**Product**
A four-wheeled, radio-controlled kit robot with a lifting conveyor belt. It gathers rubber balls from the floor and delivers them over a wall.

**Who needs it and why**
- School teams who build, drive, take apart and rebuild a competition robot in a term.
- Teachers want one kit that works as built and whose pieces serve again in other projects.

**Market**
- 10,000 kits a year.
- A cheap product: schools buy several at once.

**What it must do**
- Pick up hollow rubber balls, 57 mm across and 40 g each, from a flat floor.
- Carry five at once (0.2 kg).
- Release them over a wall 300 mm high that stands 100 mm ahead of the chassis.
- Go from pick-up to full height in 3 s or less.
- Drive at 0.4 m/s or more and turn on the spot.
- Run for half an hour on one charge.

**Limits**
- No more than 300 mm wide, 550 mm long and 500 mm high, with the conveyor at any height.
- No more than 4 kg.
- Indoors, dry, on hard sports floors.

**Must fit what schools own**
- Construction sets with 4.6 mm square holes on a 12.7 mm grid, 3.175 mm square shafts and 8-32 UNC screws.
- 7.2 V battery packs and their chargers.
- Two 75 MHz FM hand transmitters, on channels 61 and 89, so that two pupils can share the driving.

**Safety and handling**
- A blocked wheel, lift or conveyor must damage nothing.
- All drives stop when the radio signal is lost.
- Pupils assemble it with hand tools and can undo every joint that they make.
- Sockets for at least a dozen sensors, to be added later.

**Open**
Layout, materials, processes and suppliers are the designer's choice.

# The design

**What the balls and the wall ask for**

The conveyor has to reach the floor at one end of its travel and clear a 300 mm wall at the other, with its tip 100 mm ahead of the chassis. Five balls in a row need 5 × 57 = 285 mm of trough. The worst load on the lift comes when the conveyor is level. The worst load on the wheels is a turn on the spot, because all four then scrub sideways.

**Belt above the balls**

A belt under the balls needs a roller at its tip. With a 15-tooth sprocket that roller is about 59 mm across, higher than the ball it should pick up. I therefore run the belt above a thin steel floor. Ball and belt meet about 45 mm before the ball touches the lip, and the lip's top edge is only 2.4 mm above the ground.

The trough is 66 mm wide inside and reaches 387 mm from its pivot, which is 230 mm up. It swings from 35° below level to 17.4° above, and its lip rises to 339 mm. At the top the lip is 133 mm ahead of the rails. A 300 mm trough on the same pivot would reach only 50 mm ahead.

**Squeezing a soft ball**

The gap is 53 mm under the sprockets. Between them the belt would lift off the balls, so two steel guides inside the loop back its lower run. They hold the gap to 55.2 mm once their play is taken up, a squeeze of 1.8 mm. A hexagon bar across the trough stops the last ball 31 mm ahead of the pivot, still under the belt.

The belt is 85 acetal links that snap together by hand, so pupils can open it anywhere. Its motor drives the upper shaft directly: 100 rpm × 15 links × 9.8 mm gives 0.245 m/s, and the balls roll at half that.

**Lifting the trough**

I take the arm at an estimated 1.3 kg, with its weight at mid-trough, 184 mm out. That is 2.35 N m, and the balls add 0.2 × 9.81 × 0.145 = 0.28 N m, together 2.6 N m.

The drives are bought servo modules: 7.2 V, 100 rpm, 0.73 N m at stall, about 0.3 N m in running. One lift motor is bolted to each tower. A single 5:1 stage would ask 2.6 / 2 / 5 / 0.9 = 0.29 N m of each, nearly all of its running torque just to raise the arm. Two stages give 25:1 and need 0.065 N m. The 52.4° sweep then takes about 2.4 s, allowing 9% for slowing under load.

The last stage has two pinions and two gears a side, which halves the load on each tooth. The last gears do not drive through the pivot shaft: 3 N m would put about 450 MPa of shear into a 3.175 mm square, and it would yield. Two steel sleeves a side carry the torque into the head plate instead.

**What gives way first**

Each motor drives through a clutch, a C-spring gripping an acetal hub. Wheels and conveyor slip at 0.55 N m, below stall. The lift needs a softer spring, 0.15 N m, which still gives 0.15 × 25 × 0.81 × 2 = 6.1 N m at the arm.

The middle lift shaft sets that limit. At slip it carries 0.675 N m, and its pinions push with 113 N at 18.5 mm from the bearing's face. That is 2.1 N m of bending: about 430 MPa with torsion when a flat faces the load, and about 530 MPa across the corners. Drawn C45 yields at 560 MPa, but if the first mesh lost nothing, the corners would see 590. This clutch must therefore slip lower before release; lifting needs only 0.065 N m of it. A 0.55 N m clutch here would bend the shaft.

**Wheels that can scrub**

Driving only the rear wheels loses, because the level arm's weight falls about 6 mm ahead of the front axle and unloads the rear. Four drive motors would add two modules. One motor a side with a plastic chain to the other axle sends the torque to whichever wheel has grip.

With 203 mm between axles and 219 mm of track, a turn at a friction of 0.4 needs 0.4 × 34 N × 102 / 219 = 6.3 N a side, or 0.33 N m. Rubber tyres at 0.9 would need 0.74 N m, and the clutches would slip. The wheels are therefore bare ABS, 104 mm across, with moulded ribs.

**Thirty pieces from one strip**

The frame, towers and trough use 30 pieces in 14 shapes, all of 1.2 mm DC01 steel, zinc plated. At 300,000 pieces a year, progressive dies pay. Laser cutting does not: an outer rail has 74 holes in its web alone. The pieces share one thickness, and the bent ones share one bend radius.

Gears, sprockets, links, clutch cups and bearing blocks are moulded acetal, which runs dry. The gears and sprockets part in their middle plane. The blocks' 4.4 mm round bores carry the square shafts on their corners. Shafts are sawn from drawn C45 bar, and collars are turned.

**Power, radio and leads**

A six-cell 2 Ah pack is strapped on the controller, under the arm. Five motors at 0.6 A and 0.2 A of electronics draw 3.2 A, so it lasts 2 / 3.2 = 0.63 h. The motor ports form two banks, each behind a 5 A resettable fuse. The fuller bank draws about 3 A with all its clutches slipping.

Two receivers sit at the rear, one for each channel. The conveyor's lead leaves the arm near the pivot, in a slack loop, and has a coupler on its way down the right tower.

**Building and undoing it**

1. Bolt the frame, then the towers in their corner feet.
2. Fit drive motors, axles and chains, then controller, receivers and battery.
3. Fit the lift motors and outer tower bars.
4. Build the arm on the bench, with the belt snapped on last.
5. Hang the arm on its two stub shafts and feed in the gear shafts, both sides on the same tooth.
6. Fit the wheels.

Hex keys and a small spanner do the frame. The battery comes out with the arm raised.

**Check against the brief**

- Width 300 mm: met, 256 mm over the axle collars.
- Length 550 mm: met, 492 mm at the worst arm angle.
- Height 500 mm: met, 442 mm with the arm up.
- Mass 4 kg: estimated at 3.3 kg, to be weighed.
- Five balls: met for room; the fifth sits 259 mm from the pivot, and the lower sprocket is at 368 mm.
- Pick-up: to be tested. Under the belt's nose a ball on the ground has about 51 mm, a harder squeeze than in the trough, and it may lift the arm. Its force has to be worked out, and the lower shaft set higher if the arm's weight can't hold it.
- Wall 300 mm high, 100 mm ahead: met for reach. Release is to be tested: at full height the last ball must roll up 1 mm over the lip, which takes 0.11 m/s, and the belt gives it 0.12 only unloaded. The lift stops must grow from 11 to 12 mm, to end the sweep at 15°, still clear of the wall.
- Lift in 3 s: met without a brake, 2.4 s; not shown with the one it needs.
- 0.4 m/s: met, 0.54 m/s unloaded; 0.4 m/s still leaves a quarter of the speed for load.
- Turning: to be tested on real floors; 0.33 N m is slightly above the motors' running torque. If they overheat, the axles must stand closer together.
- Half an hour: met by calculation, 37 minutes.
- Blocked drives: not met for the lift until its clutch is softer, as the middle shaft could yield; the others are to be tested.
- Grid, shafts, 7.2 V and both channels: met.
- Screws: 8-32 but for the motors' ten, which are 6-32, and the cases' eight 2.9 mm tapping screws. The buyer must allow these, or I need other modules and case bosses.
- Chargers: open, until the buyer names their plug.
- Stop on lost signal: missed for the lift, as a raised arm can fall. For wheels and conveyor the master processor ends the motor pulses; to be tested.
- Sensors: met, 22 ports.
- Hand assembly: met for tools; opening and closing the belt by hand is to be tested.
- Cost: not costed.

Two weak spots stay open. The belt has no tensioner, so wear shows as slack; the nose bars and guides need slots for the lower shaft. The outer ends of the input and pivot shafts run in punched steel holes; they need bearing blocks, and the input shafts more length.

The third is a hazard. The lift as modelled has no brake, and gear friction with a small holding command must keep it up. That command ends when the signal is lost or the battery comes out, and the arm can then fall on a pupil's hand. Before release the lift needs a brake that holds the arm and five balls up without power. It belongs between motor and clutch, so that the clutch need not turn it. There it must hold 2.6 / 2 / 25 = 0.052 N m a side, and it may drag by 0.13 N m at most, or the sweep takes more than 3 s. The clutch fills the room between motor and bearing block, so the brake's place, spring and wear have to be worked out.

design.py (build123d, millimetres) builds the pieces and their assembly, and ends with product, the parts list, where each made piece names the folder of its shop programs. Its other words: bodies: what moves as one, the first standing still; joins: how the copies of a body hold; joints: a tree, each at 0 in the pose drawn; holds_by: the pair that keeps a setting, or hand, or load; loose: taken away before the rest moves; stops: copies that meet at the end of a range; couples: gears, screws, belts and cables; rolls: how it runs on the floor; cables: drawn only; order: each copy with the way it comes from, and how far; show: about six seconds of the product at work; along: threaded on before the wire is fixed; yearly: how many are made in a year; spec: the ratings, loads, sizes and flows of such a product; drives: what moves each axis; tools: tool points with their payload. Part 1 of 2:

FILE: design.py
"""Four-wheeled kit robot with a lifting tread conveyor: x to the right, y to the rear, z up."""
from collections import defaultdict
from math import acos, cos, degrees, pi, radians, sin, sqrt, tan

from build123d import *


# ---------------------------------------------------------------- kit standards
P = 12.7  # hole pitch
HOLE = 4.6  # square hole
DIAMOND = 2.6  # side of the small holes between a plate's rows
T = 1.2
BEND_R = 0.6
CORNER_R = 1.5
FLANGE_EDGE, TOWER_FLANGE_EDGE = 5.0, 4.1  # from a rail's flange holes to its edge; the towers' leaves 1.5 mm to the middle gears
SQUARE, SQUARE_R = 3.175, 0.4  # 1/8 inch drive shaft
SQUARE_BORE = 3.3
ROUND_BORE = 4.4  # runs on the shaft's corners and clears an 8-32 screw
LEAD_IN, BORE_LEAD_IN = 0.3, 0.5
DRAFT = 1.0
FLOAT = 0.3  # between a collar and the face that it runs against
END_PLAY = 0.3  # a moulded hub is so much shorter than its place on the shaft
SCREW_D, SCREW_HEAD_D, SCREW_HEAD_H, SCREW_KEY = 4.166, 7.9, 2.2, 2.38  # 8-32 UNC button head
SMALL_D, SMALL_HEAD_D, SMALL_HEAD_H, SMALL_KEY = 3.505, 6.6, 1.85, 1.98  # 6-32 UNC button head
THREAD_PITCH = 25.4 / 32
CAP_HEAD_D, CAP_HEAD_H, CAP_KEY = 6.86, 4.17, 3.57  # 8-32 UNC socket cap head
SCREWS = {"Short screw": 6.35, "Frame screw": 9.525, "Bearing screw": 12.7, "Gear screw": 31.75}
MOTOR_SCREWS = {"Motor screw": 12.7, "Long motor screw": 19.05}
NUT_AF, NUT_H, NUT_WASHER_D, NUT_WASHER_H = 8.73, 4.0, 9.5, 0.8  # 8-32 nut with captive toothed washer
COLLAR_D, COLLAR_L, SET_SCREW_L = 9.5, 6.35, 3.175
BLOCK_L, BLOCK_W, BLOCK_H, BLOCK_CORNER = 38.0, 11.4, 6.0, 3.2
BLOCK_FLOOR, BLOCK_WAIST = 2.5, 2.6  # between the three bosses
PEG_SQUARE, PEG_W, PEG_H = HOLE - 0.1, 1.0, 0.5  # pegs that fill the corners of a square hole
STANDOFF_AF, STANDOFF_THREAD, TAP_DRILL = 6.0, 8.5, 3.4
SPACER_D = 8.0
WASHER_D, WASHER_BORE, WASHER_T = 9.0, 4.3, 0.8  # thrust washers
SPACERS = {"Thin spacer": 4.2, "Spacer": 8.0, "Long spacer": 10.2}
SHAFTS = {"Input shaft": 50.8, "Drive shaft": 76.2, "Pivot shaft": 88.9, "Tread shaft": 101.6, "Clutch post": 11.0}

# ---------------------------------------------------------------- wheels and chassis
WHEEL_D, WHEEL_W, WHEEL_WALL = 104.0, 21.0, 2.0
CHEVRONS, TREAD_RIB_H, TREAD_RIB_W, RIB_TOP = 9, 1.4, 1.5, 0.7
BAR_SLOPE, CHEVRON_SLOPE = 41.0, 32.0  # flanks from which four slides can leave
WHEEL_HUB_D, WHEEL_HUB_L = 9.0, 24.2
SPOKES, SPOKE_W, SPOKE_T, WINDOW_D, WINDOW_AT = 6, 12.0, 1.6, 22.0, 31.0
AXLE_Z = WHEEL_D / 2
FRONT_AXLE_Y, REAR_AXLE_Y = 4 * P, 20 * P
RAIL_Z = AXLE_Z + 1.5 * P + T  # top of the side rails
DECK_Z = RAIL_Z + T  # top of what lies across them
OUTER_X, INNER_X = 7.5 * P, 4.5 * P  # inner faces of the rails' webs
WHEEL_X = OUTER_X + T + WASHER_T + WHEEL_HUB_L / 2
OUTER_HOLES, OUTER_END, OUTER_SLOT = 25, 10.0, 9
INNER_HOLES, INNER_SLOT = 23, 7
RAIL_HOLES, RAIL_END = 16, 3.95
SHELF_HOLES = 12
CROSS_HOLES, WIDE_PLATE = 15, (15, 5)
FRONT_RAIL_Y, SHELF_Y, DECK_Y = 3 * P, 20 * P, 16 * P
CROSS_BAR_Y, CROSS_PLATE_Y, REAR_PLATE_Y = 6 * P, 7.5 * P, 23.5 * P
CHAIN_TEETH, CHAIN_SPAN = 24, 54  # teeth, and links from axle to axle
CHAIN_PITCH = (REAR_AXLE_Y - FRONT_AXLE_Y) / CHAIN_SPAN
CHAIN_R = CHAIN_PITCH / 2 / sin(pi / CHAIN_TEETH)
CHAIN_W, CHAIN_INSIDE, CHAIN_H, RUNG_D, CHAIN_TOOTH_W, CHAIN_TIP = 5.6, 2.8, 2.6, 1.6, 2.2, 0.8

# ---------------------------------------------------------------- towers and lift gearing
TOWER_X, TOWER_Y = 5.5 * P, 18 * P  # the web's outboard face, the plane of the shafts
INPUT_Z, MIDDLE_Z, PIVOT_Z = AXLE_Z + 8 * P, AXLE_Z + 11 * P, AXLE_Z + 14 * P
TOWER_BAR_HOLES = 19
FOOT_W, FOOT_L, FOOT_H, FOOT_RELIEF = 25.0, 38.0, 24.0, 2.3  # the sole, and the height of the tab on the tower's flange
GUSSET_H, GUSSET_TOE = 35.5, 6.0  # the side of the foot, on the tower's web
FOOT_BOLTS = [(P / 2, -P / 2), (P / 2, -2.5 * P), (1.5 * P, -P / 2)]  # from the tower's inner corner; the last goes through the outer rail too
GUSSET_BOLTS = [(-y * P, AXLE_Z + z * P - DECK_Z) for y, z in ((1.5, 3), (1.5, 4), (0.5, 4))]
FOOT_SLOT_Z = FOOT_H / 2 + 0.7
MODULE, PRESSURE_ANGLE = 25.4 / 24, 20.0  # 24 diametral pitch
GEAR_TEETH, PINION_TEETH, SHIFT, BACKLASH = 60, 12, 0.3, 0.16
STAGE = GEAR_TEETH / PINION_TEETH
GEAR_FACE, HUB_L, HUB_D, GEAR_WEB, GEAR_RIM_D, GEAR_BOSS_D = 6.35, 9.525, 8.0, 2.0, 55.0, 9.4
GEAR_SLOTS, GEAR_SLOT_W, GEAR_SLOT_SWEEP, GEAR_SLOT_R = 6, 1.6, 44.0, (19.5, 23.5, 25.0)
SLEEVE_D, SLEEVE_BORE, SLEEVE_L, SLEEVE_FOOT, SLEEVE_FIT = 6.0, 4.3, 24.0, 8.0, 0.1  # steel dowels from the head plate through both last gears
STOP_D, STOP_L = 11.0, 8.0  # on the tower, one hole ahead of the pivot and one above it

# ---------------------------------------------------------------- arm and conveyor
ARM_ANGLE = 23.0
STOP_SWEEP = degrees(acos((3 * P**2 - ((STOP_D + CAP_HEAD_D) / 2) ** 2) / (2 * sqrt(2) * P**2)))  # about the pivot, from a stop to the gear screw's head that meets it
LIFT_RANGE = (-12, round(ARM_ANGLE + 45 - STOP_SWEEP, 1))  # from the lip on the floor to 17 degrees above level, where a ball still rolls over the lip
ANGLE_HOLES, ANGLE_FIRST = 16, 7.6  # holes along an arm angle; from its corner to the first row
WALL_X = 2 * P + ANGLE_FIRST  # inner face of the trough
LEDGE_Z = -ANGLE_FIRST  # the floor lies here; the pivot goes through the lower row of the walls
FLOOR_Z = LEDGE_Z + T
ANGLE_AT, FLOOR_AT, SPLICE_AT = (6.5 * P, 22.5 * P), (8 * P, 23 * P), 15 * P  # forward of the pivot
HEAD_AT, NOSE_AT, TREAD_Z = 2 * P, 29 * P, 6 * P
FLOOR_BOLTS, SPLICE_BOLTS = ((1, 1), (2, 14), (2, 17), (2, 29)), (-3, -2, 1, 2)  # in holes: (across, forward), and from the splice's middle
SHORT_BAR_HOLES = 7
NOSE_SHAFT_END = 44.0  # right of the middle; the rest of the lower shaft stands out on the left
HEAD_CORNERS = [(x * P, y * P) for x, y in ((-1.5, -0.5), (4.5, -0.5), (4.5, 6.5), (1.5, 6.5), (-1.5, 0.5))]
HEAD_HOLES = [(x * P, y * P) for x, top in ((-1, 0), (0, 2), (1, 4), (2, 6), (3, 6), (4, 6)) for y in range(top + 1)]
TREAD_W, TREAD_TEETH, TREAD_SPAN = 38.1, 15, 35
LINK_PITCH = (NOSE_AT - HEAD_AT) / TREAD_SPAN
TREAD_R = LINK_PITCH / 2 / sin(pi / TREAD_TEETH)
LINK_L, LINK_PLATE, RIDGE_H, RIDGE_AT, RIDGE_BASE, RIDGE_SLOPE = 8.8, 2.0, 1.2, 2.65, 3.2, 15.0
LINK_SLOT = (8.1, 1.8)
LINK_UNDER, LINK_SHIFT = 2.8, 1.5  # the plate lies so far outside the pins, and so far toward its hooks
PIN_D, BARREL_D, BARREL_L, HINGE_W, CHEEK_T, CHEEK_R, HINGE_PLAY = 2.6, 3.4, 4.6, 18.2, 1.8, 2.3, 0.2
HOOK_R, HOOK_MOUTH, HOOK_LEG, HOOK_TAUT = 2.65, 2.3, 2.0, 0.08  # drawn as in a taut tread, where the pin lies at the far side of the hook
TREAD_TOOTH_W, TREAD_TIP, TREAD_HUB_L, TREAD_RIM_D, TREAD_SHOULDER_D = 4.2, 2.0, 22.2, 40.0, 9.6
BALL_D, BALL_WALL, BALL_FLAT, BALL_AT = 57.0, 4.0, 1.4, 173.0  # a racquetball, 4 mm larger than the gap under the sprockets
BALL_SQUEEZE = 1.8  # between the sprockets, where the ball lifts the lower run against the guides
GUIDE_LIFT = 0.5  # the play of the guides' eyes, the sprockets' bores and the bearings, which a ball takes up first
GUIDE_L, GUIDE_H, GUIDE_EAR, GUIDE_EYE = NOSE_AT - HEAD_AT, P, 7.6, HUB_D + 0.3  # two skids inside the tread, hung on the sprockets' hubs
GUIDE_DROP = TREAD_Z - FLOOR_Z - (BALL_D - BALL_SQUEEZE) - LINK_PLATE - RIDGE_H + GUIDE_LIFT  # from the shafts to the skids' edge
GUIDE_END = [(P / 2, -GUIDE_DROP), (-GUIDE_EAR, 3 - GUIDE_DROP), (-GUIDE_EAR, GUIDE_EAR), (GUIDE_EAR, GUIDE_EAR), (5.5 * P, GUIDE_H - GUIDE_DROP)]
GUIDE_CORNERS = [(GUIDE_L - x, y) for x, y in GUIDE_END] + GUIDE_END[::-1]
GUIDE_TIES = [(2.5 * P, -P / 2), (GUIDE_L - 2.5 * P, -P / 2)]
GUIDE_HOLES = GUIDE_TIES + [(k * P, GUIDE_H / 2 - GUIDE_DROP) for k in range(1, round(GUIDE_L / P))]
STANDOFFS = {"Guide standoff": 1.5 * P, "Ball stop": 2 * WALL_X}

# ---------------------------------------------------------------- motor module and clutch
MOTOR_L, MOTOR_W, MOTOR_H, MOTOR_CAP, MOTOR_NOSE, MOTOR_SEAM = 40.0, 21.0, 39.0, 4.5, 10.0, 10.0
POST_D, POST_L, POST_THREAD = 7.0, 14.0, 8.0
SPIGOT_D, SPIGOT_L = 4.3, 1.0  # the posts' threaded inserts stand out into the holes that they sit on
CAP_SCREW_D, CAP_SCREW_IN = 3.6, 3.4  # four heads sunk in the cap
OUTPUT_D, OUTPUT_L, OUTPUT_SOCKET = 8.0, 8.0, 5.0
CLUTCH_D, CLUTCH_L = 14.4, 13.0
CLUTCH_BORE, CLUTCH_DEPTH, CLUTCH_HUB_D, CLUTCH_SOCKET, CLUTCH_CORING = 11.5, 6.4, 8.9, 5.6, (8.4, 11.2)
CLUTCH_PLAY, CLUTCH_RIB = 0.2, 32.0  # the rib's flanks are radial, so many degrees apart
# A C-spring grips the clutch's hub and drives the cup's rib with one of its ends. That end opens the spring, either way round, so that it
# lets go at three quarters of its bending moment, and never passes more. Spring: (thickness, degrees by which it is bent further than it sits)
RING_W, RING_WRAP, RING_BORE = 5.0, 320.0, CLUTCH_HUB_D - 0.06
RINGS = {"Clutch ring": (1.1, 10), "Lift clutch ring": (0.6, 16)}  # moments of 0.73 and 0.2 N m at some 700 MPa, and 7.5 and 2 MPa on the hub
SLIP, LIFT_SLIP = 0.55, 0.15  # N m, both under the motor's stall

# ---------------------------------------------------------------- electronics
CASE_WALL, CASE_R, CASE_EDGE, BOARD_T, BOARD_GAP = 2.2, 7.0, 2.5, 1.6, 0.6
BOSS_D, BOSS_PILOT, BOSS_HOLE, POST_BORE, LIP_W, LIP_H = 5.8, 2.3, 3.2, 6.0, 1.0, 1.5
EAR_W, EAR_T = 11.0, 2.4
CASE_H = 24.0
CONTROLLER, CONTROLLER_SPLIT, CONTROLLER_Y = (88.0, 104.0), 8.0, 15 * P
CONTROLLER_POSTS = [(x, y) for x in (-36, 36) for y in (-44, 44)]
CONTROLLER_EARS = [(x, y) for x in (-4 * P, 4 * P) for y in (-2 * P, 2 * P)]
PORT_PITCH, PORT_H = 2.54, 8.5  # 0.1 inch socket strips, three contacts to a port, sunk under the cover
PLUG_KEY, KEY_PLAY = (1.0, 1.4, 12.0), 0.3  # a rib on the plug's ground side, and a keyway to each port
MOTOR_PORTS, MOTOR_PORTS_AT, SIGNAL_PORTS, SIGNAL_PORTS_AT = 8, (-6.0, 9.0), 22, (0.0, 26.0)
JACK, JACK_PLUG, PLUG_DEPTH = (11.2, 11.5, 15.5), (7.6, 6.6, 13.0), 8.0  # 4P4C modular jack and plug
JACK_PEG, JACK_PEGS_AT, JACK_PEG_L = 3.2, [(-3.75, -4.0), (3.75, -4.0)], 2.6  # the jack's two board locks
JACKS_AT = [(-22.0, 41.0), (18.0, 41.0), (-2.0, 41.0)]  # two receivers and the programmer
POWER_SOCKET, POWER_PLUG, POWER_AT = (12.0, 8.0, 15.5), (9.6, 5.6, 18.0), (32.0, 10.0)
SWITCH, SWITCH_KNOB, SWITCH_SLOT, SWITCH_X = (22.0, 11.0, 9.0), (5.0, 5.0, 5.0), 12.0, -18.0
LAMPS_AT, LAMP_HOLE = [(-34.0, 8.0), (-28.0, 8.0)], 3.0
MOTOR_PLUG_H, PORT_PIN, PORT_CONTACT, PORT_PIN_L = 14.0, 0.64, 0.6, 6.0
RECEIVER, RECEIVER_SPLIT, RECEIVER_AT = (80.0, 30.0), 10.0, (3.5 * P, 285.0)
RECEIVER_POSTS = [(-32, 0), (32, 0)]
RECEIVER_EARS = [(x, 24 * P - RECEIVER_AT[1]) for x in (-P / 2, P / 2)]
RECEIVER_JACK_X, AERIAL_AT, AERIAL_NOTCH = -20.0, (26.0, -9.0), 2.4
CRYSTAL, CRYSTAL_SOCKET, CRYSTAL_AT = (5.6, 12.0, 14.0), (4.4, 9.0, 4.0), (24.5, 1.5)  # a channel crystal in its grip, which stands out of the cover
CRYSTAL_PINS, CRYSTAL_PIN_D, CRYSTAL_PIN_L = 4.88, 1.0, 3.5  # HC-50/U
BATTERY, BATTERY_CAP, BATTERY_Y = (88.0, 52.0, 16.0), 4.0, 165.0  # six AA cells side by side
STRAP_W, STRAP_Y = 16.0, 151.0
COUPLER, COUPLER_ENDS = (28.0, 9.0, 5.0), (Vector(82, 188, 173), Vector(55, 188, 165.5))
WIRE_D, BATTERY_WIRE_D, CORD_D, AERIAL_D = 1.3, 1.8, 2.5, 1.1  # 22 AWG, 18 AWG, flat four-core, 26 AWG

ABOVE = (Align.CENTER, Align.CENTER, Align.MIN)
BELOW = (Align.CENTER, Align.CENTER, Align.MAX)


def polar(r, angle):
    return r * cos(radians(angle)), r * sin(radians(angle))


# ================================================================ stamped steel
def row(count):
    """The places of a row of holes, about its middle."""
    return [(k - (count - 1) / 2) * P for k in range(count)]


def web_holes(count, first):
    """Two rows and the staggered row between them, as (along, from the corner)."""
    return [(x, first + k * P) for x in row(count) for k in (0, 1)] + [(x, first + P / 2) for x in row(count - 1)]


def flange_holes(count, slot):
    """One row as (along, length); hole number slot, counted from either end, is joined to the next."""
    places = row(count)
    slots = [] if slot is None else [places[slot] + P / 2, places[-1 - slot] - P / 2]
    return [(x, HOLE) for x in places if all(abs(x - s) > P for s in slots)] + [(s, P + HOLE) for s in slots]


def bent_strip(length, web, flange):
    """An L along x: the web's inner face is z = 0, the flange's is y = 0."""
    with BuildPart() as strip:
        with BuildSketch(Plane.YZ) as section:
            Polygon((-T, -T), (web, -T), (web, 0), (0, 0), (0, flange), (-T, flange), align=None)
            fillet(section.vertices().sort_by_distance((0, 0))[0], BEND_R)
            fillet(section.vertices().sort_by_distance((-T, -T))[0], BEND_R + T)
        extrude(amount=length / 2, both=True)
        fillet(strip.edges().filter_by(Axis.Z).group_by(Axis.Y)[-1] + strip.edges().filter_by(Axis.Y).group_by(Axis.Z)[-1], CORNER_R)
    return strip.part


def rail(count, end, slot, edge=FLANGE_EDGE):
    blank = bent_strip((count - 1) * P + 2 * end, 2 * P, P / 2 + edge)
    with BuildPart() as piece:
        add(blank)
        with BuildSketch():
            with Locations(web_holes(count, P / 2)):
                Rectangle(HOLE, HOLE)
        extrude(amount=-T, mode=Mode.SUBTRACT)
        with BuildSketch(Plane.XZ):
            for x, length in flange_holes(count, slot):
                with Locations((x, P / 2)):
                    Rectangle(length, HOLE)
        extrude(amount=T, mode=Mode.SUBTRACT)
    return piece.part


def make_outer_rail():
    return rail(OUTER_HOLES, OUTER_END, OUTER_SLOT)


def make_inner_rail():
    return rail(INNER_HOLES, P / 2, INNER_SLOT)


def make_slotted_rail():
    return rail(RAIL_HOLES, RAIL_END, 0, TOWER_FLANGE_EDGE)


def make_short_rail():
    return rail(SHELF_HOLES, P / 2, 0)


def make_arm_angle():
    leg = ANGLE_FIRST + 1.5 * P
    blank = bent_strip(ANGLE_HOLES * P - FLOAT, leg, leg)
    with BuildPart() as piece:
        add(blank)
        with BuildSketch():
            with Locations(web_holes(ANGLE_HOLES, ANGLE_FIRST)):
                Rectangle(HOLE, HOLE)
        extrude(amount=-T, mode=Mode.SUBTRACT)
        with BuildSketch(Plane.XZ):
            with Locations((0, ANGLE_FIRST + P / 2)):
                with GridLocations(P, P, ANGLE_HOLES, 2):
                    Rectangle(HOLE, HOLE)
        extrude(amount=T, mode=Mode.SUBTRACT)
    return piece.part


def tower_foot(side):
    """A corner bracket inside the tower's angle: the sole on z = 0, a gusset on the web at x = 0 and a tab on the flange at y = 0."""
    bend, tab = T + BEND_R, P - 2 * FOOT_RELIEF
    with BuildPart() as piece:
        with BuildSketch() as sole:
            Polygon((bend, -FOOT_L), (FOOT_W, -FOOT_L), (FOOT_W, -FOOT_RELIEF), (bend, -FOOT_RELIEF), align=None)
            fillet(sole.vertices().group_by(Axis.X)[-1], CORNER_R)
            with Locations((P / 2, -bend)):
                Rectangle(tab, 1, align=(Align.CENTER, Align.MAX))
            with Locations([(x * P, -y * P) for x in (0.5, 1.5) for y in (0.5, 1.5, 2.5)]):
                Rectangle(HOLE, HOLE, mode=Mode.SUBTRACT)
        extrude(amount=T)
        for plane, centre, corner, length in ((Plane.XZ.offset(FOOT_RELIEF), bend, Align.MAX, FOOT_L - FOOT_RELIEF), (Plane.YZ.offset(FOOT_RELIEF), -bend, Align.MIN, tab)):
            with BuildSketch(plane):  # the two bends
                with Locations((centre, bend)):
                    Circle(bend)
                    Circle(BEND_R, mode=Mode.SUBTRACT)
                    Rectangle(bend, bend, align=(corner, Align.MAX), mode=Mode.INTERSECT)
            extrude(amount=length)
        with BuildSketch(Plane.YZ) as gusset:
            Polygon((-FOOT_L, bend), (-FOOT_RELIEF, bend), (-FOOT_RELIEF, GUSSET_H), (-2 * P, GUSSET_H), (-FOOT_L, GUSSET_TOE), align=None)
            fillet(gusset.vertices().filter_by(lambda v: v.Y > bend + 1), CORNER_R)
            with Locations(GUSSET_BOLTS):
                Rectangle(HOLE, HOLE, mode=Mode.SUBTRACT)
        extrude(amount=T)
        with BuildSketch(Plane.XZ) as upright:
            with Locations((P / 2, bend)):
                Rectangle(tab, FOOT_H - bend, align=(Align.CENTER, Align.MIN))
            fillet(upright.vertices().group_by(Axis.Y)[-1], CORNER_R)
            with Locations((P / 2, FOOT_SLOT_Z)):
                Rectangle(HOLE, P, mode=Mode.SUBTRACT)
        extrude(amount=T)
        if side < 0:
            mirror(about=Plane.YZ, mode=Mode.REPLACE)
    return piece.part


def make_tower_foot():
    return tower_foot(1)


def make_left_tower_foot():
    return tower_foot(-1)


def plate(along, across, diamonds=False):
    with BuildPart() as piece:
        with BuildSketch():
            RectangleRounded(along * P, across * P, CORNER_R)
            with GridLocations(P, P, along, across):
                Rectangle(HOLE, HOLE, mode=Mode.SUBTRACT)
            if diamonds:
                with GridLocations(P, P, along - 1, across - 1):
                    Rectangle(DIAMOND, DIAMOND, rotation=45, mode=Mode.SUBTRACT)
        extrude(amount=T)
    return piece.part


def make_wide_plate():
    return plate(*WIDE_PLATE, diamonds=True)


def make_cross_plate():
    return plate(CROSS_HOLES, 2)


def make_cross_bar():
    return plate(CROSS_HOLES, 1)


def make_tower_bar():
    return plate(TOWER_BAR_HOLES, 1)


def make_short_bar():
    return plate(SHORT_BAR_HOLES, 1)


def make_head_plate():
    """Carries the upper tread shaft. The origin is the pivot, and x runs toward the lip."""
    with BuildPart() as piece:
        with BuildSketch() as outline:
            Polygon(*HEAD_CORNERS, align=None)
            fillet(outline.vertices(), CORNER_R)
            with Locations(HEAD_HOLES):
                Rectangle(HOLE, HOLE, mode=Mode.SUBTRACT)
        extrude(amount=T)
    return piece.part


def make_tread_guide():
    """Backs the lower run of the tread. The origin is the upper shaft, and x runs toward the lip."""
    with BuildPart() as piece:
        with BuildSketch() as outline:
            Polygon(*GUIDE_CORNERS, align=None)
            fillet(outline.vertices(), CORNER_R)
            with Locations(GUIDE_HOLES):
                Rectangle(HOLE, HOLE, mode=Mode.SUBTRACT)
            with Locations((0, 0), (GUIDE_L, 0)):
                Circle(GUIDE_EYE / 2, mode=Mode.SUBTRACT)
        extrude(amount=T)
    return piece.part


def clutch_ring(name):
    """A C-spring as it sits on the hub, with its gap on +x."""
    with BuildPart() as piece:
        with BuildSketch(Plane.XZ.rotated((0, 0, 180 - RING_WRAP / 2))):
            with Locations((RING_BORE / 2, 0)):
                Rectangle(RINGS[name][0], RING_W, align=(Align.MIN, Align.CENTER))
        revolve(axis=Axis.Z, revolution_arc=RING_WRAP)
    return piece.part


def make_clutch_ring():
    return clutch_ring("Clutch ring")


def make_lift_clutch_ring():
    return clutch_ring("Lift clutch ring")


# ================================================================ shafts, collars and standoffs
def shaft(length):
    with BuildPart() as piece:
        with BuildSketch():
            RectangleRounded(SQUARE, SQUARE, SQUARE_R)
        extrude(amount=length)
        with BuildSketch(Plane.XZ):
            end = SQUARE / 2 + 0.1
            Polygon((0, 0), (end, 0), (end + 1, 1), (end + 1, length - 1), (end, length), (0, length), align=None)
        revolve(axis=Axis.Z, mode=Mode.INTERSECT)
    return piece.part


def make_input_shaft():
    return shaft(SHAFTS["Input shaft"])


def make_drive_shaft():
    return shaft(SHAFTS["Drive shaft"])


def make_pivot_shaft():
    return shaft(SHAFTS["Pivot shaft"])


def make_tread_shaft():
    return shaft(SHAFTS["Tread shaft"])


def make_clutch_post():
    return shaft(SHAFTS["Clutch post"])


def make_collar():
    with BuildPart() as piece:
        Cylinder(COLLAR_D / 2, COLLAR_L)
        Hole(ROUND_BORE / 2)
        chamfer(piece.edges().filter_by(GeomType.CIRCLE), LEAD_IN)
        with BuildSketch(Plane.YZ):
            Circle(SCREW_D / 2)  # 8-32 UNC
        extrude(amount=COLLAR_D, mode=Mode.SUBTRACT)
    return piece.part


def make_gear_sleeve():
    """Its foot, z = 0, stands on the head plate. The screw clamps only steel, and the gears ride on the stem."""
    with BuildPart() as piece:
        Cylinder(SPACER_D / 2, SLEEVE_FOOT, align=ABOVE)
        Cylinder(SLEEVE_D / 2, SLEEVE_L, align=ABOVE)
        chamfer(piece.edges().group_by(Axis.Z)[-1], LEAD_IN)
        Hole(SLEEVE_BORE / 2)
    return piece.part


def make_lift_stop():
    with BuildPart() as piece:
        Cylinder(STOP_D / 2, STOP_L, align=ABOVE)
        chamfer(piece.edges().group_by(Axis.Z)[-1], LEAD_IN)
        Hole(SCREW_D / 2)  # 8-32 UNC
    return piece.part


def standoff(length):
    """Tapped 8-32 UNC at both ends."""
    with BuildPart() as piece:
        with BuildSketch():
            RegularPolygon(STANDOFF_AF / 2, 6, major_radius=False)
        extrude(amount=length / 2, both=True)
        for side in (1, -1):
            with Locations(Plane((0, 0, side * length / 2), z_dir=(0, 0, side))):
                Hole(SCREW_D / 2, STANDOFF_THREAD)
                Hole(TAP_DRILL / 2, STANDOFF_THREAD + 3)
    return piece.part


def make_guide_standoff():
    return standoff(STANDOFFS["Guide standoff"])


def make_ball_stop():
    return standoff(STANDOFFS["Ball stop"])


# ================================================================ mouldings of the drives
def square_hub(diameter, length):
    """A hub about z = 0, drafted both ways."""
    with BuildPart() as hub:
        with BuildSketch():
            Circle(diameter / 2)
        extrude(amount=(length - END_PLAY) / 2, both=True, taper=DRAFT)
    return hub.part


def square_bore(length, draft=0.0):
    """The room for the drive shaft, with a lead-in at each end; a long one opens from its middle."""
    with BuildPart() as bore:
        with BuildSketch():
            Rectangle(SQUARE_BORE, SQUARE_BORE)
        extrude(amount=length / 2, both=True, taper=-draft)
        for side in (1, -1):
            with BuildSketch(Plane((0, 0, side * length / 2), x_dir=(1, 0, 0), z_dir=(0, 0, -side))):
                Rectangle(SQUARE_BORE + 2 * BORE_LEAD_IN, SQUARE_BORE + 2 * BORE_LEAD_IN)
            extrude(amount=BORE_LEAD_IN, taper=45)
    return bore.part


def gear_outline(teeth, shift):
    """Involute teeth, one of them on +x."""
    pitch_r, pressure = MODULE * teeth / 2, radians(PRESSURE_ANGLE)
    base_r, tip_r, root_r = pitch_r * cos(pressure), pitch_r + MODULE * (1 + shift), pitch_r - MODULE * (1.25 - shift)
    thickness = MODULE * (pi / 2 + 2 * shift * tan(pressure)) - BACKLASH / 2
    start_r = max(base_r, root_r)

    def half(r):
        roll = acos(base_r / r)
        return degrees(thickness / 2 / pitch_r + tan(pressure) - pressure - tan(roll) + roll)

    flank = [(r, half(r)) for r in (start_r, (start_r + tip_r) / 2, tip_r)]
    with BuildSketch() as outline:
        with BuildLine():
            for k in range(teeth):
                at, after = k * 360 / teeth, (k + 1) * 360 / teeth
                ThreePointArc([polar(r, at - a) for r, a in flank])
                Line(polar(tip_r, at - half(tip_r)), polar(tip_r, at + half(tip_r)))
                ThreePointArc([polar(r, at + a) for r, a in flank])
                gap = [polar(start_r, at + half(start_r)), polar(start_r, after - half(start_r))]
                if root_r < start_r:
                    gap[1:1] = [polar(root_r, at + half(start_r) + 1), polar(root_r, after - half(start_r) - 1)]
                Polyline(gap)
        make_face()
    return outline.sketch


def make_gear():
    teeth, hub, bore = gear_outline(GEAR_TEETH, -SHIFT), square_hub(HUB_D, HUB_L), square_bore(HUB_L)
    with BuildPart() as piece:
        extrude(teeth, amount=GEAR_FACE / 2, both=True, dir=(0, 0, 1))
        for side in (1, -1):
            with BuildSketch(Plane.XY.offset(side * GEAR_WEB / 2)):
                Circle(GEAR_RIM_D / 2)
            extrude(amount=side * GEAR_FACE, taper=-DRAFT, mode=Mode.SUBTRACT)
        add(hub)
        with BuildSketch():  # bosses for the sleeves on the arm
            with Locations((P, 0), (-P, 0)):
                Circle(GEAR_BOSS_D / 2)
        extrude(amount=GEAR_FACE / 2, both=True, taper=DRAFT)
        with Locations((P, 0), (-P, 0)):
            Hole((SLEEVE_D + SLEEVE_FIT) / 2)
        with BuildSketch():
            for k in range(GEAR_SLOTS):
                with BuildLine(mode=Mode.PRIVATE) as swirl:
                    ThreePointArc([polar(r, k * 360 / GEAR_SLOTS + GEAR_SLOT_SWEEP * n / 2) for n, r in enumerate(GEAR_SLOT_R)])
                SlotArc(swirl.edge(), GEAR_SLOT_W)
        extrude(amount=GEAR_WEB / 2, both=True, mode=Mode.SUBTRACT)
        add(bore, mode=Mode.SUBTRACT)
    return piece.part


def make_pinion():
    teeth, hub, bore = gear_outline(PINION_TEETH, SHIFT), square_hub(HUB_D, HUB_L), square_bore(HUB_L)
    with BuildPart() as piece:
        extrude(teeth, amount=GEAR_FACE / 2, both=True, dir=(0, 0, 1))
        add(hub)
        add(bore, mode=Mode.SUBTRACT)
    return piece.part


def sprocket_outline(teeth, pitch_r, roller_d, tip):
    """Round seats, one of them on +x, that open toward the tips."""
    seat_r = roller_d / 2 + 0.03
    with BuildSketch() as outline:
        Circle(pitch_r + tip)
        with PolarLocations(pitch_r, teeth):
            Circle(seat_r, mode=Mode.SUBTRACT)
            foot = polar(seat_r, 120)
            flare = foot[1] + (tip - foot[0]) * tan(radians(30))
            Polygon((foot[0], -foot[1]), (tip, -flare), (tip, flare), foot, align=None, mode=Mode.SUBTRACT)
    return outline.sketch


def make_chain_sprocket():
    teeth, hub, bore = sprocket_outline(CHAIN_TEETH, CHAIN_R, RUNG_D, CHAIN_TIP), square_hub(HUB_D, HUB_L), square_bore(HUB_L)
    with BuildPart() as piece:
        extrude(teeth, amount=CHAIN_TOOTH_W / 2, both=True, dir=(0, 0, 1))
        add(hub)
        add(bore, mode=Mode.SUBTRACT)
    return piece.part


def make_tread_sprocket():
    teeth, hub, bore = sprocket_outline(TREAD_TEETH, TREAD_R, BARREL_D, TREAD_TIP), square_hub(HUB_D, TREAD_HUB_L), square_bore(TREAD_HUB_L, DRAFT / 2)
    shoulders = square_hub(TREAD_SHOULDER_D, STANDOFFS["Guide standoff"] - FLOAT)  # between the guides
    with BuildPart() as piece:
        extrude(teeth, amount=TREAD_TOOTH_W / 2, both=True, dir=(0, 0, 1))
        for side in (1, -1):
            with BuildSketch(Plane.XY.offset(side * GEAR_WEB / 2)):
                Circle(TREAD_RIM_D / 2)
            extrude(amount=side * TREAD_TOOTH_W, taper=-DRAFT, mode=Mode.SUBTRACT)
        add([hub, shoulders])
        add(bore, mode=Mode.SUBTRACT)
    return piece.part


def make_tread_link():
    """x runs across the tread and z out of the loop, from the pitch line. Two hooks at +y snap over the pin of the link before;
    its own pin lies at -y between two cheeks, with a barrel in the middle for the sprocket."""
    pin, hook, cheek = -LINK_PITCH / 2, LINK_PITCH / 2 - HOOK_TAUT, HINGE_W / 2 - CHEEK_T
    front, tail, hook_x = LINK_SHIFT - LINK_L / 2, LINK_SHIFT + LINK_L / 2, BARREL_L / 2 + HINGE_PLAY
    with BuildSketch() as hook_side:
        with Locations((hook, 0)):
            Circle(HOOK_R)
        Polygon((hook - HOOK_R, 0), (tail, 0), (tail, LINK_UNDER), (hook - HOOK_R - 0.3, LINK_UNDER), align=None)
        with Locations((hook, 0)):
            Circle((PIN_D + HINGE_PLAY) / 2, mode=Mode.SUBTRACT)
            mouth = [(HOOK_MOUTH / 2, 0), (HOOK_MOUTH / 2, -PIN_D / 2), (HOOK_MOUTH / 2 + 0.3, -HOOK_LEG), (HOOK_R, -HOOK_LEG), (HOOK_R, -P)]
            Polygon(*[(-y, z) for y, z in mouth], *mouth[::-1], align=None, mode=Mode.SUBTRACT)
    with BuildSketch() as cheek_side:
        with Locations((pin, 0)):
            Circle(CHEEK_R)
        foot = polar(CHEEK_R, -50)
        Polygon((pin, CHEEK_R), (pin + foot[0], foot[1]), (LINK_SHIFT, LINK_UNDER - 1.5), (LINK_SHIFT + 0.3, LINK_UNDER), (front, LINK_UNDER), align=None)
    with BuildPart() as piece:
        with BuildSketch(Plane.XY.offset(LINK_UNDER)):
            with Locations((0, LINK_SHIFT)):
                Rectangle(TREAD_W, LINK_L)
        extrude(amount=LINK_PLATE, taper=DRAFT)
        with BuildSketch(Plane.XY.offset(LINK_UNDER + LINK_PLATE)):
            with Locations((0, LINK_SHIFT - RIDGE_AT), (0, LINK_SHIFT + RIDGE_AT)):
                Rectangle(TREAD_W - 0.3, RIDGE_BASE)
        extrude(amount=RIDGE_H, taper=RIDGE_SLOPE)
        with BuildSketch(Plane.XY.offset(LINK_UNDER)):
            with Locations((0, LINK_SHIFT - 0.7)):
                Rectangle(*LINK_SLOT)
        extrude(amount=LINK_PLATE + RIDGE_H, taper=-DRAFT, mode=Mode.SUBTRACT)
        for side in (1, -1):
            extrude(Plane.YZ.offset(side * hook_x) * hook_side.sketch, amount=cheek - HINGE_PLAY - hook_x, dir=(side, 0, 0))
            extrude(Plane.YZ.offset(side * cheek) * cheek_side.sketch, amount=CHEEK_T, dir=(side, 0, 0))
        with Locations((0, pin, 0)):
            Cylinder(PIN_D / 2, 2 * cheek, rotation=(0, 90, 0))
            Cylinder(BARREL_D / 2, BARREL_L, rotation=(0, 90, 0))
    return piece.part


def make_wheel():
    """A bare hub: rim, pierced web and spokes, with chevrons and bars where a tyre would grip."""
    tip_r, half, sector = WHEEL_D / 2, WHEEL_W / 2, 360 / CHEVRONS
    rim_r = tip_r - TREAD_RIB_H
    inside, cell = rim_r - WHEEL_WALL, rim_r * sin(radians(sector / 4))
    hub, bore = square_hub(WHEEL_HUB_D, WHEEL_HUB_L), square_bore(WHEEL_HUB_L, DRAFT / 2)
    with BuildPart() as ribs:  # a chevron between two cross bars, and a middle rib on to the next
        for side in (1, -1):
            foot, point = Vector(tip_r, -cell, side * (half - 1.2 * TREAD_RIB_W)), Vector(tip_r, cell, side * 0.2)
            with BuildSketch(Plane(foot, x_dir=(1, 0, 0), z_dir=point - foot)):
                flare = RIB_TOP / 2 + 3 * tan(radians(CHEVRON_SLOPE))
                Polygon((-3, -flare), (0, -RIB_TOP / 2), (0, RIB_TOP / 2), (-3, flare), align=None)
            extrude(amount=(point - foot).length)
        with BuildSketch(Plane.XY.offset(-WHEEL_W / 2)):
            Polygon((0, 0), polar(WHEEL_D, -sector / 4), polar(WHEEL_D, sector / 4), align=None)
        extrude(amount=WHEEL_W, mode=Mode.INTERSECT)
        Cylinder(tip_r - 0.2, WHEEL_W - 1, rotation=(0, 0, 180), mode=Mode.INTERSECT)
        Cylinder(rim_r - 0.5, WHEEL_W, rotation=(0, 0, 180), mode=Mode.SUBTRACT)
        with BuildSketch():
            flare = RIB_TOP / 2 + (TREAD_RIB_H + 0.3) * tan(radians(BAR_SLOPE))
            with PolarLocations(0, 2, start_angle=-sector / 4, angular_range=sector):
                Polygon((rim_r - 0.4, -flare), (tip_r - 0.1, -RIB_TOP / 2), (tip_r - 0.1, RIB_TOP / 2), (rim_r - 0.4, flare), align=None)
        extrude(amount=half - TREAD_RIB_W / 2, both=True)
        with BuildSketch(Plane.XZ.rotated((0, 0, sector / 4))):
            with Locations((rim_r - 0.3, 0)):
                Rectangle(TREAD_RIB_H, TREAD_RIB_W, align=(Align.MIN, Align.CENTER))
        revolve(axis=Axis.Z, revolution_arc=sector / 2)
    with BuildPart() as spoke:
        with BuildSketch():
            with Locations(((inside + WHEEL_HUB_D / 2) / 2, 0)):
                Rectangle(inside - WHEEL_HUB_D / 2 + 2, SPOKE_T)
        extrude(amount=SPOKE_W / 2, both=True, taper=DRAFT)
    with BuildPart() as piece:
        with BuildSketch(Plane.XZ):
            lean = half * tan(radians(DRAFT))
            side = [(rim_r, half - TREAD_RIB_W), (tip_r, half - TREAD_RIB_W), (tip_r, half), (inside + lean, half), (inside, WHEEL_WALL / 2), (0, WHEEL_WALL / 2)]
            Polygon(*side, *[(r, -z) for r, z in reversed(side)], align=None)
        revolve(axis=Axis.Z)
        add(hub)
        with PolarLocations(0, SPOKES):
            add(spoke.part)
        with PolarLocations(WINDOW_AT, SPOKES, start_angle=180 / SPOKES):
            Hole(WINDOW_D / 2)
        with PolarLocations(0, CHEVRONS):
            add(ribs.part)
        add(bore, mode=Mode.SUBTRACT)
    return piece.part


def make_bearing_block():
    """Three bosses one pitch apart. Under the outer two, pegs enter the corners of the square holes and place the block within 0.05."""
    with BuildPart() as piece:
        with BuildSketch() as outline:
            Rectangle(BLOCK_L, BLOCK_W)
            chamfer(outline.vertices(), BLOCK_CORNER)
        extrude(amount=BLOCK_H, taper=DRAFT)
        with BuildSketch(Plane.XY.offset(BLOCK_FLOOR)):
            for side in (1, -1):
                notch = [(-BLOCK_CORNER - 1.3, BLOCK_W / 2 + 0.7), (-0.8, BLOCK_W / 2 - BLOCK_CORNER + 0.2), (-0.8, BLOCK_WAIST / 2)]
                with Locations((-P / 2, 0), (P / 2, 0)):
                    Polygon(*notch, *[(-x, y) for x, y in notch[::-1]], align=None, rotation=90 - 90 * side)
        extrude(amount=BLOCK_H, taper=-DRAFT, mode=Mode.SUBTRACT)
        with BuildSketch():
            with Locations((-P, 0), (P, 0)):
                with GridLocations(PEG_SQUARE - PEG_W, PEG_SQUARE - PEG_W, 2, 2):
                    Rectangle(PEG_W, PEG_W)
        extrude(amount=-PEG_H)
        with GridLocations(P, P, 3, 1):
            Hole(ROUND_BORE / 2)
        bores = piece.edges().filter_by(GeomType.CIRCLE).group_by(Axis.Z)
        chamfer(bores[-1] + bores[1].sort_by_distance((0, 0, 0))[:1], LEAD_IN)
    return piece.part


def spacer(length):
    with BuildPart() as piece:
        with BuildSketch():
            Circle(SPACER_D / 2)
        extrude(amount=length / 2, both=True, taper=DRAFT)
        Hole(ROUND_BORE / 2)
        chamfer(piece.edges().filter_by(GeomType.CIRCLE).filter_by(lambda e: e.radius < ROUND_BORE / 2 + 0.01), LEAD_IN)
    return piece.part


def make_thin_spacer():
    return spacer(SPACERS["Thin spacer"])


def make_spacer():
    return spacer(SPACERS["Spacer"])


def make_long_spacer():
    return spacer(SPACERS["Long spacer"])


def make_clutch_cup():
    """The driven half of the overload clutch: from z = 0 the spring's room with the rib in its gap, then the hub's pilot; the shaft's socket at the far end."""
    room = RING_W + CLUTCH_PLAY
    with BuildPart() as piece:
        with BuildSketch():
            Circle(CLUTCH_D / 2)
        extrude(amount=CLUTCH_L, taper=DRAFT / 2)
        Cylinder(CLUTCH_BORE / 2, room, align=ABOVE, mode=Mode.SUBTRACT)
        chamfer(piece.edges().group_by(Axis.Z)[0].sort_by(SortBy.RADIUS)[0], LEAD_IN)
        with BuildSketch(Plane.XY.offset(room)):
            Polygon(*[polar(CLUTCH_BORE / 2 + more, side * CLUTCH_RIB / 2) for more, side in ((-1.5, -1), (0.5, -1), (0.5, 1), (-1.5, 1))], align=None)
        extrude(amount=BORE_LEAD_IN - room, taper=DRAFT / 2)
        Cylinder((CLUTCH_HUB_D + CLUTCH_PLAY) / 2, CLUTCH_DEPTH, align=ABOVE, mode=Mode.SUBTRACT)
        with BuildSketch(Plane.XY.offset(CLUTCH_L)):
            Circle(CLUTCH_CORING[1] / 2)
            Circle(CLUTCH_CORING[0] / 2, mode=Mode.SUBTRACT)
        extrude(amount=1 - CLUTCH_SOCKET, taper=DRAFT, mode=Mode.SUBTRACT)
        for more, depth, taper in ((0, CLUTCH_SOCKET, 0), (2 * LEAD_IN, LEAD_IN, 45)):
            with BuildSketch(Plane.XY.offset(CLUTCH_L)):
                Rectangle(SQUARE_BORE + more, SQUARE_BORE + more)
            extrude(amount=-depth, taper=taper, mode=Mode.SUBTRACT)
    return piece.part


def make_clutch_hub():
    """The driving half, on the square post"""
    bore = square_bore(CLUTCH_DEPTH)
    with BuildPart() as piece:
        Cylinder(CLUTCH_HUB_D / 2, CLUTCH_DEPTH - END_PLAY)
        chamfer(piece.edges().filter_by(GeomType.CIRCLE), LEAD_IN)
        add(bore, mode=Mode.SUBTRACT)
    return piece.part


# ================================================================ cases and boards
def case_body(size, split, height, inset=0.0):
    """One half of a case, or the room in it, drafted from the split: upward, or downward for a negative height."""
    with BuildPart() as body:
        with BuildSketch(Plane.XY.offset(split)):
            RectangleRounded(size[0] - 2 * inset, size[1] - 2 * inset, CASE_R - inset)
        extrude(amount=height, taper=DRAFT)
        if height > 2 * LIP_H:
            fillet(body.edges().group_by(Axis.Z)[-1], max(CASE_EDGE - inset, 0.8))
    return body.part


def case_base(size, split, posts, ears):
    """A tray with hollow posts for the board and the screws from below, and ears on the kit's grid."""
    outside, room = case_body(size, split, -split), case_body(size, split, CASE_WALL - split, CASE_WALL)
    rebate, seat = case_body(size, split, -LIP_H - 0.2, CASE_WALL - LIP_W - 0.1), split - BOARD_T
    with BuildPart() as base:
        add(outside)
        with BuildSketch():
            for x, y in ears:
                inward = (x - P * x / abs(x), y) if abs(x) > size[0] / 2 else (x, y - P / 2)
                SlotCenterPoint(((x + inward[0]) / 2, (y + inward[1]) / 2), (x, y), EAR_W)
        extrude(amount=EAR_T)
        add([room, rebate], mode=Mode.SUBTRACT)
        with BuildSketch(Plane.XY.offset(seat)):
            with Locations(posts):
                Circle(POST_BORE / 2 + 1.3)
        extrude(amount=CASE_WALL - seat, taper=-DRAFT)
        with BuildSketch(Plane.XY.offset(seat - CASE_WALL)):
            with Locations(posts):
                Circle(POST_BORE / 2)
        extrude(amount=-seat, taper=-DRAFT, mode=Mode.SUBTRACT)
        with Locations(posts):
            Hole(BOSS_HOLE / 2)
        with Locations(ears):
            Hole(HOLE / 2)
    return base.part


def case_cover(size, split, posts, windows, notches):
    """A lid with a locating lip and screw bosses; windows in its top, notches in its front rim."""
    height = CASE_H - split
    outside, room = case_body(size, split, height), case_body(size, split, height - CASE_WALL, CASE_WALL)
    with BuildPart() as cover:
        add(outside)
        add(room, mode=Mode.SUBTRACT)
        with BuildSketch(Plane.XY.offset(split)):
            for inset, mode in ((CASE_WALL - LIP_W, Mode.ADD), (CASE_WALL, Mode.SUBTRACT)):
                RectangleRounded(size[0] - 2 * inset, size[1] - 2 * inset, CASE_R - inset, mode=mode)
        extrude(amount=-LIP_H)
        with BuildSketch(Plane.XY.offset(split)):
            with Locations(posts):
                Circle(BOSS_D / 2)
        extrude(amount=height - CASE_WALL, taper=-DRAFT / 2)
        with BuildSketch(Plane.XY.offset(split)):
            with Locations(posts):
                Circle(BOSS_PILOT / 2 + 0.05)
        extrude(amount=height - CASE_WALL, taper=DRAFT / 2, mode=Mode.SUBTRACT)
        with BuildSketch(Plane.XY.offset(CASE_H)):
            for (x, y), (length, width) in windows:
                with Locations((x, y)):
                    RectangleRounded(length, width, 0.3)
        extrude(amount=-CASE_WALL, mode=Mode.SUBTRACT)
        for x, width, high in notches:
            with BuildSketch(Plane.XZ.offset(size[1] / 2)):
                Polygon((x - width / 2 - 0.3, split - LIP_H), (x + width / 2 + 0.3, split - LIP_H), (x + width / 2, split + high), (x - width / 2, split + high), align=None)
            extrude(amount=-CASE_WALL - 0.5, mode=Mode.SUBTRACT)
    return cover.part


def board(size, posts, jacks):
    with BuildPart() as piece:
        with BuildSketch():
            inset = CASE_WALL + BOARD_GAP
            RectangleRounded(size[0] - 2 * inset, size[1] - 2 * inset, CASE_R - inset)
            with Locations(posts):
                Circle(BOSS_HOLE / 2, mode=Mode.SUBTRACT)
            with Locations(jacks):
                with Locations(JACK_PEGS_AT):
                    Circle(JACK_PEG / 2, mode=Mode.SUBTRACT)
        extrude(amount=BOARD_T)
    return piece.part


def port_size(ports):
    return ports * PORT_PITCH + 1, 3 * PORT_PITCH + 1


def port_windows(at, ports):
    """The opening over a socket strip, and a keyway behind each port."""
    width = 3 * PORT_PITCH + KEY_PLAY
    keyways = [((at[0] + (k - (ports - 1) / 2) * PORT_PITCH, at[1] + width / 2), (PLUG_KEY[0] + KEY_PLAY, 2 * PLUG_KEY[1] + KEY_PLAY)) for k in range(ports)]
    return [(at, (ports * PORT_PITCH + KEY_PLAY, width)), *keyways]


CONTROLLER_WINDOWS = port_windows(MOTOR_PORTS_AT, MOTOR_PORTS) + port_windows(SIGNAL_PORTS_AT, SIGNAL_PORTS)
CONTROLLER_WINDOWS += [(at, (length + 0.8, width + 0.8)) for at, (length, width, _) in [(POWER_AT, POWER_SOCKET), *[(at, JACK) for at in JACKS_AT]]]
CONTROLLER_WINDOWS += [(at, (LAMP_HOLE, LAMP_HOLE)) for at in LAMPS_AT]
CONTROLLER_NOTCHES = [(SWITCH_X, SWITCH_SLOT, SWITCH[2])]
RECEIVER_WINDOWS = [(CRYSTAL_AT, (CRYSTAL[0] + 0.6, CRYSTAL[1] + 0.6))]
RECEIVER_JACK_AT = (RECEIVER_JACK_X, CASE_WALL + BOARD_GAP + (JACK[2] - RECEIVER[1]) / 2)
RECEIVER_NOTCHES = [(RECEIVER_JACK_X, JACK[0] - 1, JACK[1] - 1), (AERIAL_AT[0], AERIAL_NOTCH, AERIAL_NOTCH + 2)]


def make_controller_base():
    tray = case_base(CONTROLLER, CONTROLLER_SPLIT, CONTROLLER_POSTS, CONTROLLER_EARS)
    with BuildPart() as piece:
        add(tray)
        with BuildSketch():  # the front ears reach down to the rails, ahead of the deck
            with Locations([(x, y) for x, y in CONTROLLER_EARS if y < 0]):
                Circle(SPACER_D / 2)
                Circle(HOLE / 2, mode=Mode.SUBTRACT)
        extrude(amount=-T)
    return piece.part


def make_controller_cover():
    return case_cover(CONTROLLER, CONTROLLER_SPLIT, CONTROLLER_POSTS, CONTROLLER_WINDOWS, CONTROLLER_NOTCHES)


def make_controller_board():
    return board(CONTROLLER, CONTROLLER_POSTS, JACKS_AT)


def make_receiver_base():
    return case_base(RECEIVER, RECEIVER_SPLIT, RECEIVER_POSTS, RECEIVER_EARS)


def make_receiver_cover():
    return case_cover(RECEIVER, RECEIVER_SPLIT, RECEIVER_POSTS, RECEIVER_WINDOWS, RECEIVER_NOTCHES)


def make_receiver_board():
    return board(RECEIVER, RECEIVER_POSTS, [RECEIVER_JACK_AT])


# ================================================================ bought parts
def button_screw(d, length, head_d, head_h, key):
    with BuildPart() as piece:
        with BuildSketch(Plane.XZ):
            with BuildLine():
                Polyline((key * 0.7, head_h), (0, head_h), (0, -length), (d / 2 - 0.4, -length), (d / 2, 0.4 - length), (d / 2, 0), (head_d / 2, 0), (head_d / 2, 0.4))
                RadiusArc((head_d / 2, 0.4), (key * 0.7, head_h), -head_d * 0.6)
            make_face()
        revolve(axis=Axis.Z)
        with BuildSketch(Plane.XY.offset(head_h)):
            RegularPolygon(key / 2, 6, major_radius=False)
        extrude(amount=-0.8 * head_h, mode=Mode.SUBTRACT)
    return piece.part


def make_screw(name):
    return button_screw(SCREW_D, SCREWS[name], SCREW_HEAD_D, SCREW_HEAD_H, SCREW_KEY)


def make_gear_screw():
    with BuildPart() as piece:
        Cylinder(CAP_HEAD_D / 2, CAP_HEAD_H, align=ABOVE)
        Cylinder(SCREW_D / 2, SCREWS["Gear screw"], align=BELOW)
        chamfer(piece.edges().group_by(Axis.Z)[0] + piece.edges().group_by(Axis.Z)[-1], LEAD_IN)
        with BuildSketch(Plane.XY.offset(CAP_HEAD_H)):
            RegularPolygon(CAP_KEY / 2, 6, major_radius=False)
        extrude(amount=-0.55 * CAP_HEAD_H, mode=Mode.SUBTRACT)
    return piece.part


def make_motor_screw(name):
    return button_screw(SMALL_D, MOTOR_SCREWS[name], SMALL_HEAD_D, SMALL_HEAD_H, SMALL_KEY)


def make_set_screw():
    with BuildPart() as piece:
        Cylinder(SCREW_D / 2, SET_SCREW_L, align=BELOW)
        chamfer(piece.edges().group_by(Axis.Z)[0], 0.8)
        with BuildSketch():
            RegularPolygon(SMALL_KEY / 2, 6, major_radius=False)
        extrude(amount=-1.6, mode=Mode.SUBTRACT)
    return piece.part


def make_nut():
    with BuildPart() as piece:
        Cylinder(NUT_WASHER_D / 2, NUT_WASHER_H, align=ABOVE)
        with BuildSketch(Plane.XY.offset(NUT_WASHER_H)):
            RegularPolygon(NUT_AF / 2, 6, major_radius=False)
        extrude(amount=NUT_H - NUT_WASHER_H)
        Hole(SCREW_D / 2)
    return piece.part


def make_washer():
    """ISO 7089 M4, in nylon."""
    with BuildPart() as piece:
        Cylinder(WASHER_D / 2, WASHER_T, align=ABOVE)
        Hole(WASHER_BORE / 2)
    return piece.part


def make_case_screw():
    """ISO 7049 ST2.9 x 13."""
    with BuildPart() as piece:
        with BuildSketch(Plane.XZ):
            Polygon((0, -13), (0.3, -13), (1.45, -10.7), (1.45, 0), (2.75, 0), (2.75, 1.4), (1.8, 2.4), (0, 2.4), align=None)
        revolve(axis=Axis.Z)
    return piece.part


def motor_section():
    with BuildSketch() as section:
        with Locations((MOTOR_L / 2 - MOTOR_NOSE, 0)):
            RectangleRounded(MOTOR_L, MOTOR_W, 1.5)
    return section.sketch

def make_motor_case():
    """The output turns about z; the two posts end on z = 0, one and two pitches along x."""
    section = motor_section()
    with BuildPart() as piece:
        extrude(Pos(0, 0, -POST_L) * section, amount=MOTOR_CAP - MOTOR_H)
        with BuildSketch(Plane.XY.offset(-POST_L - MOTOR_SEAM)):  # the seam of the gear housing
            add(section)
            with Locations((MOTOR_L / 2 - MOTOR_NOSE, 0)):
                RectangleRounded(MOTOR_L - 1, MOTOR_W - 1, 1, mode=Mode.SUBTRACT)
        extrude(amount=-0.6, mode=Mode.SUBTRACT)
        with Locations((P, 0), (2 * P, 0)):
            Cylinder(POST_D / 2, POST_L, align=BELOW)
            Cylinder(SPIGOT_D / 2, SPIGOT_L, align=ABOVE)
            Cylinder(SMALL_D / 2, 2 * POST_THREAD, mode=Mode.SUBTRACT)
        with Locations((0, 0, -POST_L)):
            Cylinder(OUTPUT_D / 2 + 0.05, OUTPUT_L, align=BELOW, mode=Mode.SUBTRACT)
    return piece.part


def make_motor_cap():
    section = motor_section()
    with BuildPart() as piece:
        extrude(Pos(0, 0, MOTOR_CAP - POST_L - MOTOR_H) * section, amount=-MOTOR_CAP)
        fillet(piece.edges().group_by(Axis.Z)[0], 1.2)
        with Locations((MOTOR_L / 2 - MOTOR_NOSE, 0, -POST_L - MOTOR_H)):
            with GridLocations(MOTOR_L - 2 * CAP_SCREW_IN, MOTOR_W - 2 * CAP_SCREW_IN, 2, 2):
                Cylinder(CAP_SCREW_D / 2 + 0.2, 2, align=ABOVE, mode=Mode.SUBTRACT)
                with Locations((0, 0, 0.6)):
                    Cylinder(CAP_SCREW_D / 2, 2, align=ABOVE)
                    for turn in (0, 90):
                        Box(2.2, 0.5, 0.8, rotation=(0, 0, turn), align=ABOVE, mode=Mode.SUBTRACT)
    return piece.part


def make_motor_output():
    with BuildPart() as piece:
        with Locations((0, 0, 0.5 - POST_L)):
            Cylinder(OUTPUT_D / 2, OUTPUT_L + 0.4, align=BELOW)
            Box(SQUARE_BORE, SQUARE_BORE, OUTPUT_SOCKET, align=BELOW, mode=Mode.SUBTRACT)
    return piece.part


def make_chain():
    """A closed ladder chain from the front axle, at the origin, along x to the rear one."""
    span = CHAIN_SPAN * CHAIN_PITCH
    rungs = [(k * CHAIN_PITCH, side * CHAIN_R) for k in range(CHAIN_SPAN + 1) for side in (1, -1)]
    for k in range(1, CHAIN_TEETH // 2):
        x, y = polar(CHAIN_R, 90 + k * 360 / CHAIN_TEETH)
        rungs += [(x, y), (span - x, y)]
    with BuildPart() as piece:
        with BuildSketch():
            with Locations(rungs):
                Circle(RUNG_D / 2)
        extrude(amount=CHAIN_INSIDE / 2, both=True)
        for side in (1, -1):
            with BuildSketch(Plane.XY.offset(side * CHAIN_INSIDE / 2)):
                with Locations((span / 2, 0)):
                    SlotCenterToCenter(span, 2 * CHAIN_R + CHAIN_H)
                    SlotCenterToCenter(span, 2 * CHAIN_R - CHAIN_H, mode=Mode.SUBTRACT)
            extrude(amount=side * (CHAIN_W - CHAIN_INSIDE) / 2)
    return piece.part


def tread_pins():
    """The hinges of the tread as (forward of the pivot, above it), round the loop."""
    step = 360 / TREAD_TEETH
    nose = [polar(TREAD_R, 90 - step / 2 - k * step) for k in range(TREAD_TEETH // 2)]
    upper = [(HEAD_AT + (k + 0.5) * LINK_PITCH, TREAD_Z + nose[0][1]) for k in range(TREAD_SPAN)]
    lower = [(NOSE_AT - k * LINK_PITCH, TREAD_Z - TREAD_R) for k in range(TREAD_SPAN + 1)]
    return upper + [(NOSE_AT + x, TREAD_Z + y) for x, y in nose] + lower + [(HEAD_AT - x, TREAD_Z + y) for x, y in reversed(nose)]


def make_ball():
    """As it sits in the trough, flattened against the floor and the tread."""
    with BuildPart() as piece:
        for radius, mode in ((BALL_D / 2, Mode.ADD), (BALL_D / 2 - BALL_WALL, Mode.SUBTRACT)):
            with BuildSketch(Plane.XZ):
                Circle(radius)
                Rectangle(radius, 2 * (radius - BALL_FLAT), align=(Align.MIN, Align.CENTER), mode=Mode.INTERSECT)
            revolve(axis=Axis.Z, mode=mode)
    return piece.part


def battery_slice(length):
    with BuildPart() as piece:
        with BuildSketch(Plane.XZ):
            SlotOverall(BATTERY[0], BATTERY[2])
        extrude(amount=length / 2, both=True)
    return piece.part


def make_battery():
    return battery_slice(BATTERY[1] - 2 * BATTERY_CAP)


def make_battery_cap():
    return battery_slice(BATTERY_CAP)


def make_strap():
    """Hook-and-loop tape round the battery and the controller under it."""
    with BuildPart() as piece:
        with BuildSketch(Plane.XZ):
            for more, mode in ((T, Mode.ADD), (0, Mode.SUBTRACT)):
                with BuildSketch(mode=Mode.PRIVATE) as loop:
                    with Locations((0, -more)):
                        Rectangle(BATTERY[0] + 2 * more, CASE_H + BATTERY[2] + 2 * more, align=(Align.CENTER, Align.MIN))
                    fillet(loop.vertices().group_by(Axis.Y)[-1], BATTERY[2] / 2 + more)
                add(loop.sketch, mode=mode)
        extrude(amount=STRAP_W / 2, both=True)
    return piece.part


def port_strip(ports):
    with BuildPart() as piece:
        Box(*port_size(ports), PORT_H, align=ABOVE)
        with BuildSketch(Plane.XY.offset(PORT_H)):
            with GridLocations(PORT_PITCH, PORT_PITCH, ports, 3):
                Rectangle(PORT_CONTACT, PORT_CONTACT)
        extrude(amount=-PORT_PIN_L - 1, mode=Mode.SUBTRACT)
    return piece.part


def make_motor_ports():
    return port_strip(MOTOR_PORTS)


def make_signal_ports():
    return port_strip(SIGNAL_PORTS)


def make_motor_plug():
    with BuildPart() as piece:
        Box(PORT_PITCH - 0.1, 3 * PORT_PITCH, MOTOR_PLUG_H, align=ABOVE)
        with GridLocations(PORT_PITCH, PORT_PITCH, 1, 3):
            Box(PORT_PIN, PORT_PIN, PORT_PIN_L, align=BELOW)
        with Locations((0, 1.5 * PORT_PITCH, 0)):  # the key, which runs in a keyway of the cover
            Box(*PLUG_KEY, align=(Align.CENTER, Align.MIN, Align.MIN))
    return piece.part


def plug_body(size, more=0.0):
    """A latching plug that enters along -z until its nose is on z = 0."""
    with BuildPart() as plug:
        Box(size[0] + more, size[1] + more, size[2], align=ABOVE)
        with BuildSketch(Plane.YZ):
            side = size[1] / 2
            Polygon((side, 2), (side + 0.5 + more, 5), (side + 0.5 + more, 5.5 + more), (side, 5.5 + more), align=None)
        extrude(amount=1.5 + more, both=True)
    return plug.part


def plug_socket(size, plug):
    room = plug_body(plug, 0.1)
    with BuildPart() as piece:
        Box(*size, align=ABOVE)
        with Locations((0, 0, size[2] - PLUG_DEPTH)):
            add(room, mode=Mode.SUBTRACT)
    return piece.part


def jack(lying):
    """It stands on z = 0 with two board locks under it; its mouth looks up, or to the front if it is lying."""
    body = plug_socket(JACK, JACK_PLUG)
    with BuildPart() as piece:
        with Locations(Location((0, JACK[2] / 2, JACK[1] / 2), (90, 0, 0)) if lying else Location()):
            add(body)
        with Locations(JACK_PEGS_AT):
            Cylinder(JACK_PEG / 2 - 0.1, JACK_PEG_L, align=BELOW)
    return piece.part


def make_upright_jack():
    return jack(lying=False)


def make_side_jack():
    return jack(lying=True)


def make_crystal():
    with BuildPart() as piece:
        Box(*CRYSTAL, align=ABOVE)
        fillet(piece.edges().filter_by(Axis.Z), 1)
        with GridLocations(1, CRYSTAL_PINS, 1, 2):
            Cylinder(CRYSTAL_PIN_D / 2, CRYSTAL_PIN_L, align=BELOW)
    return piece.part
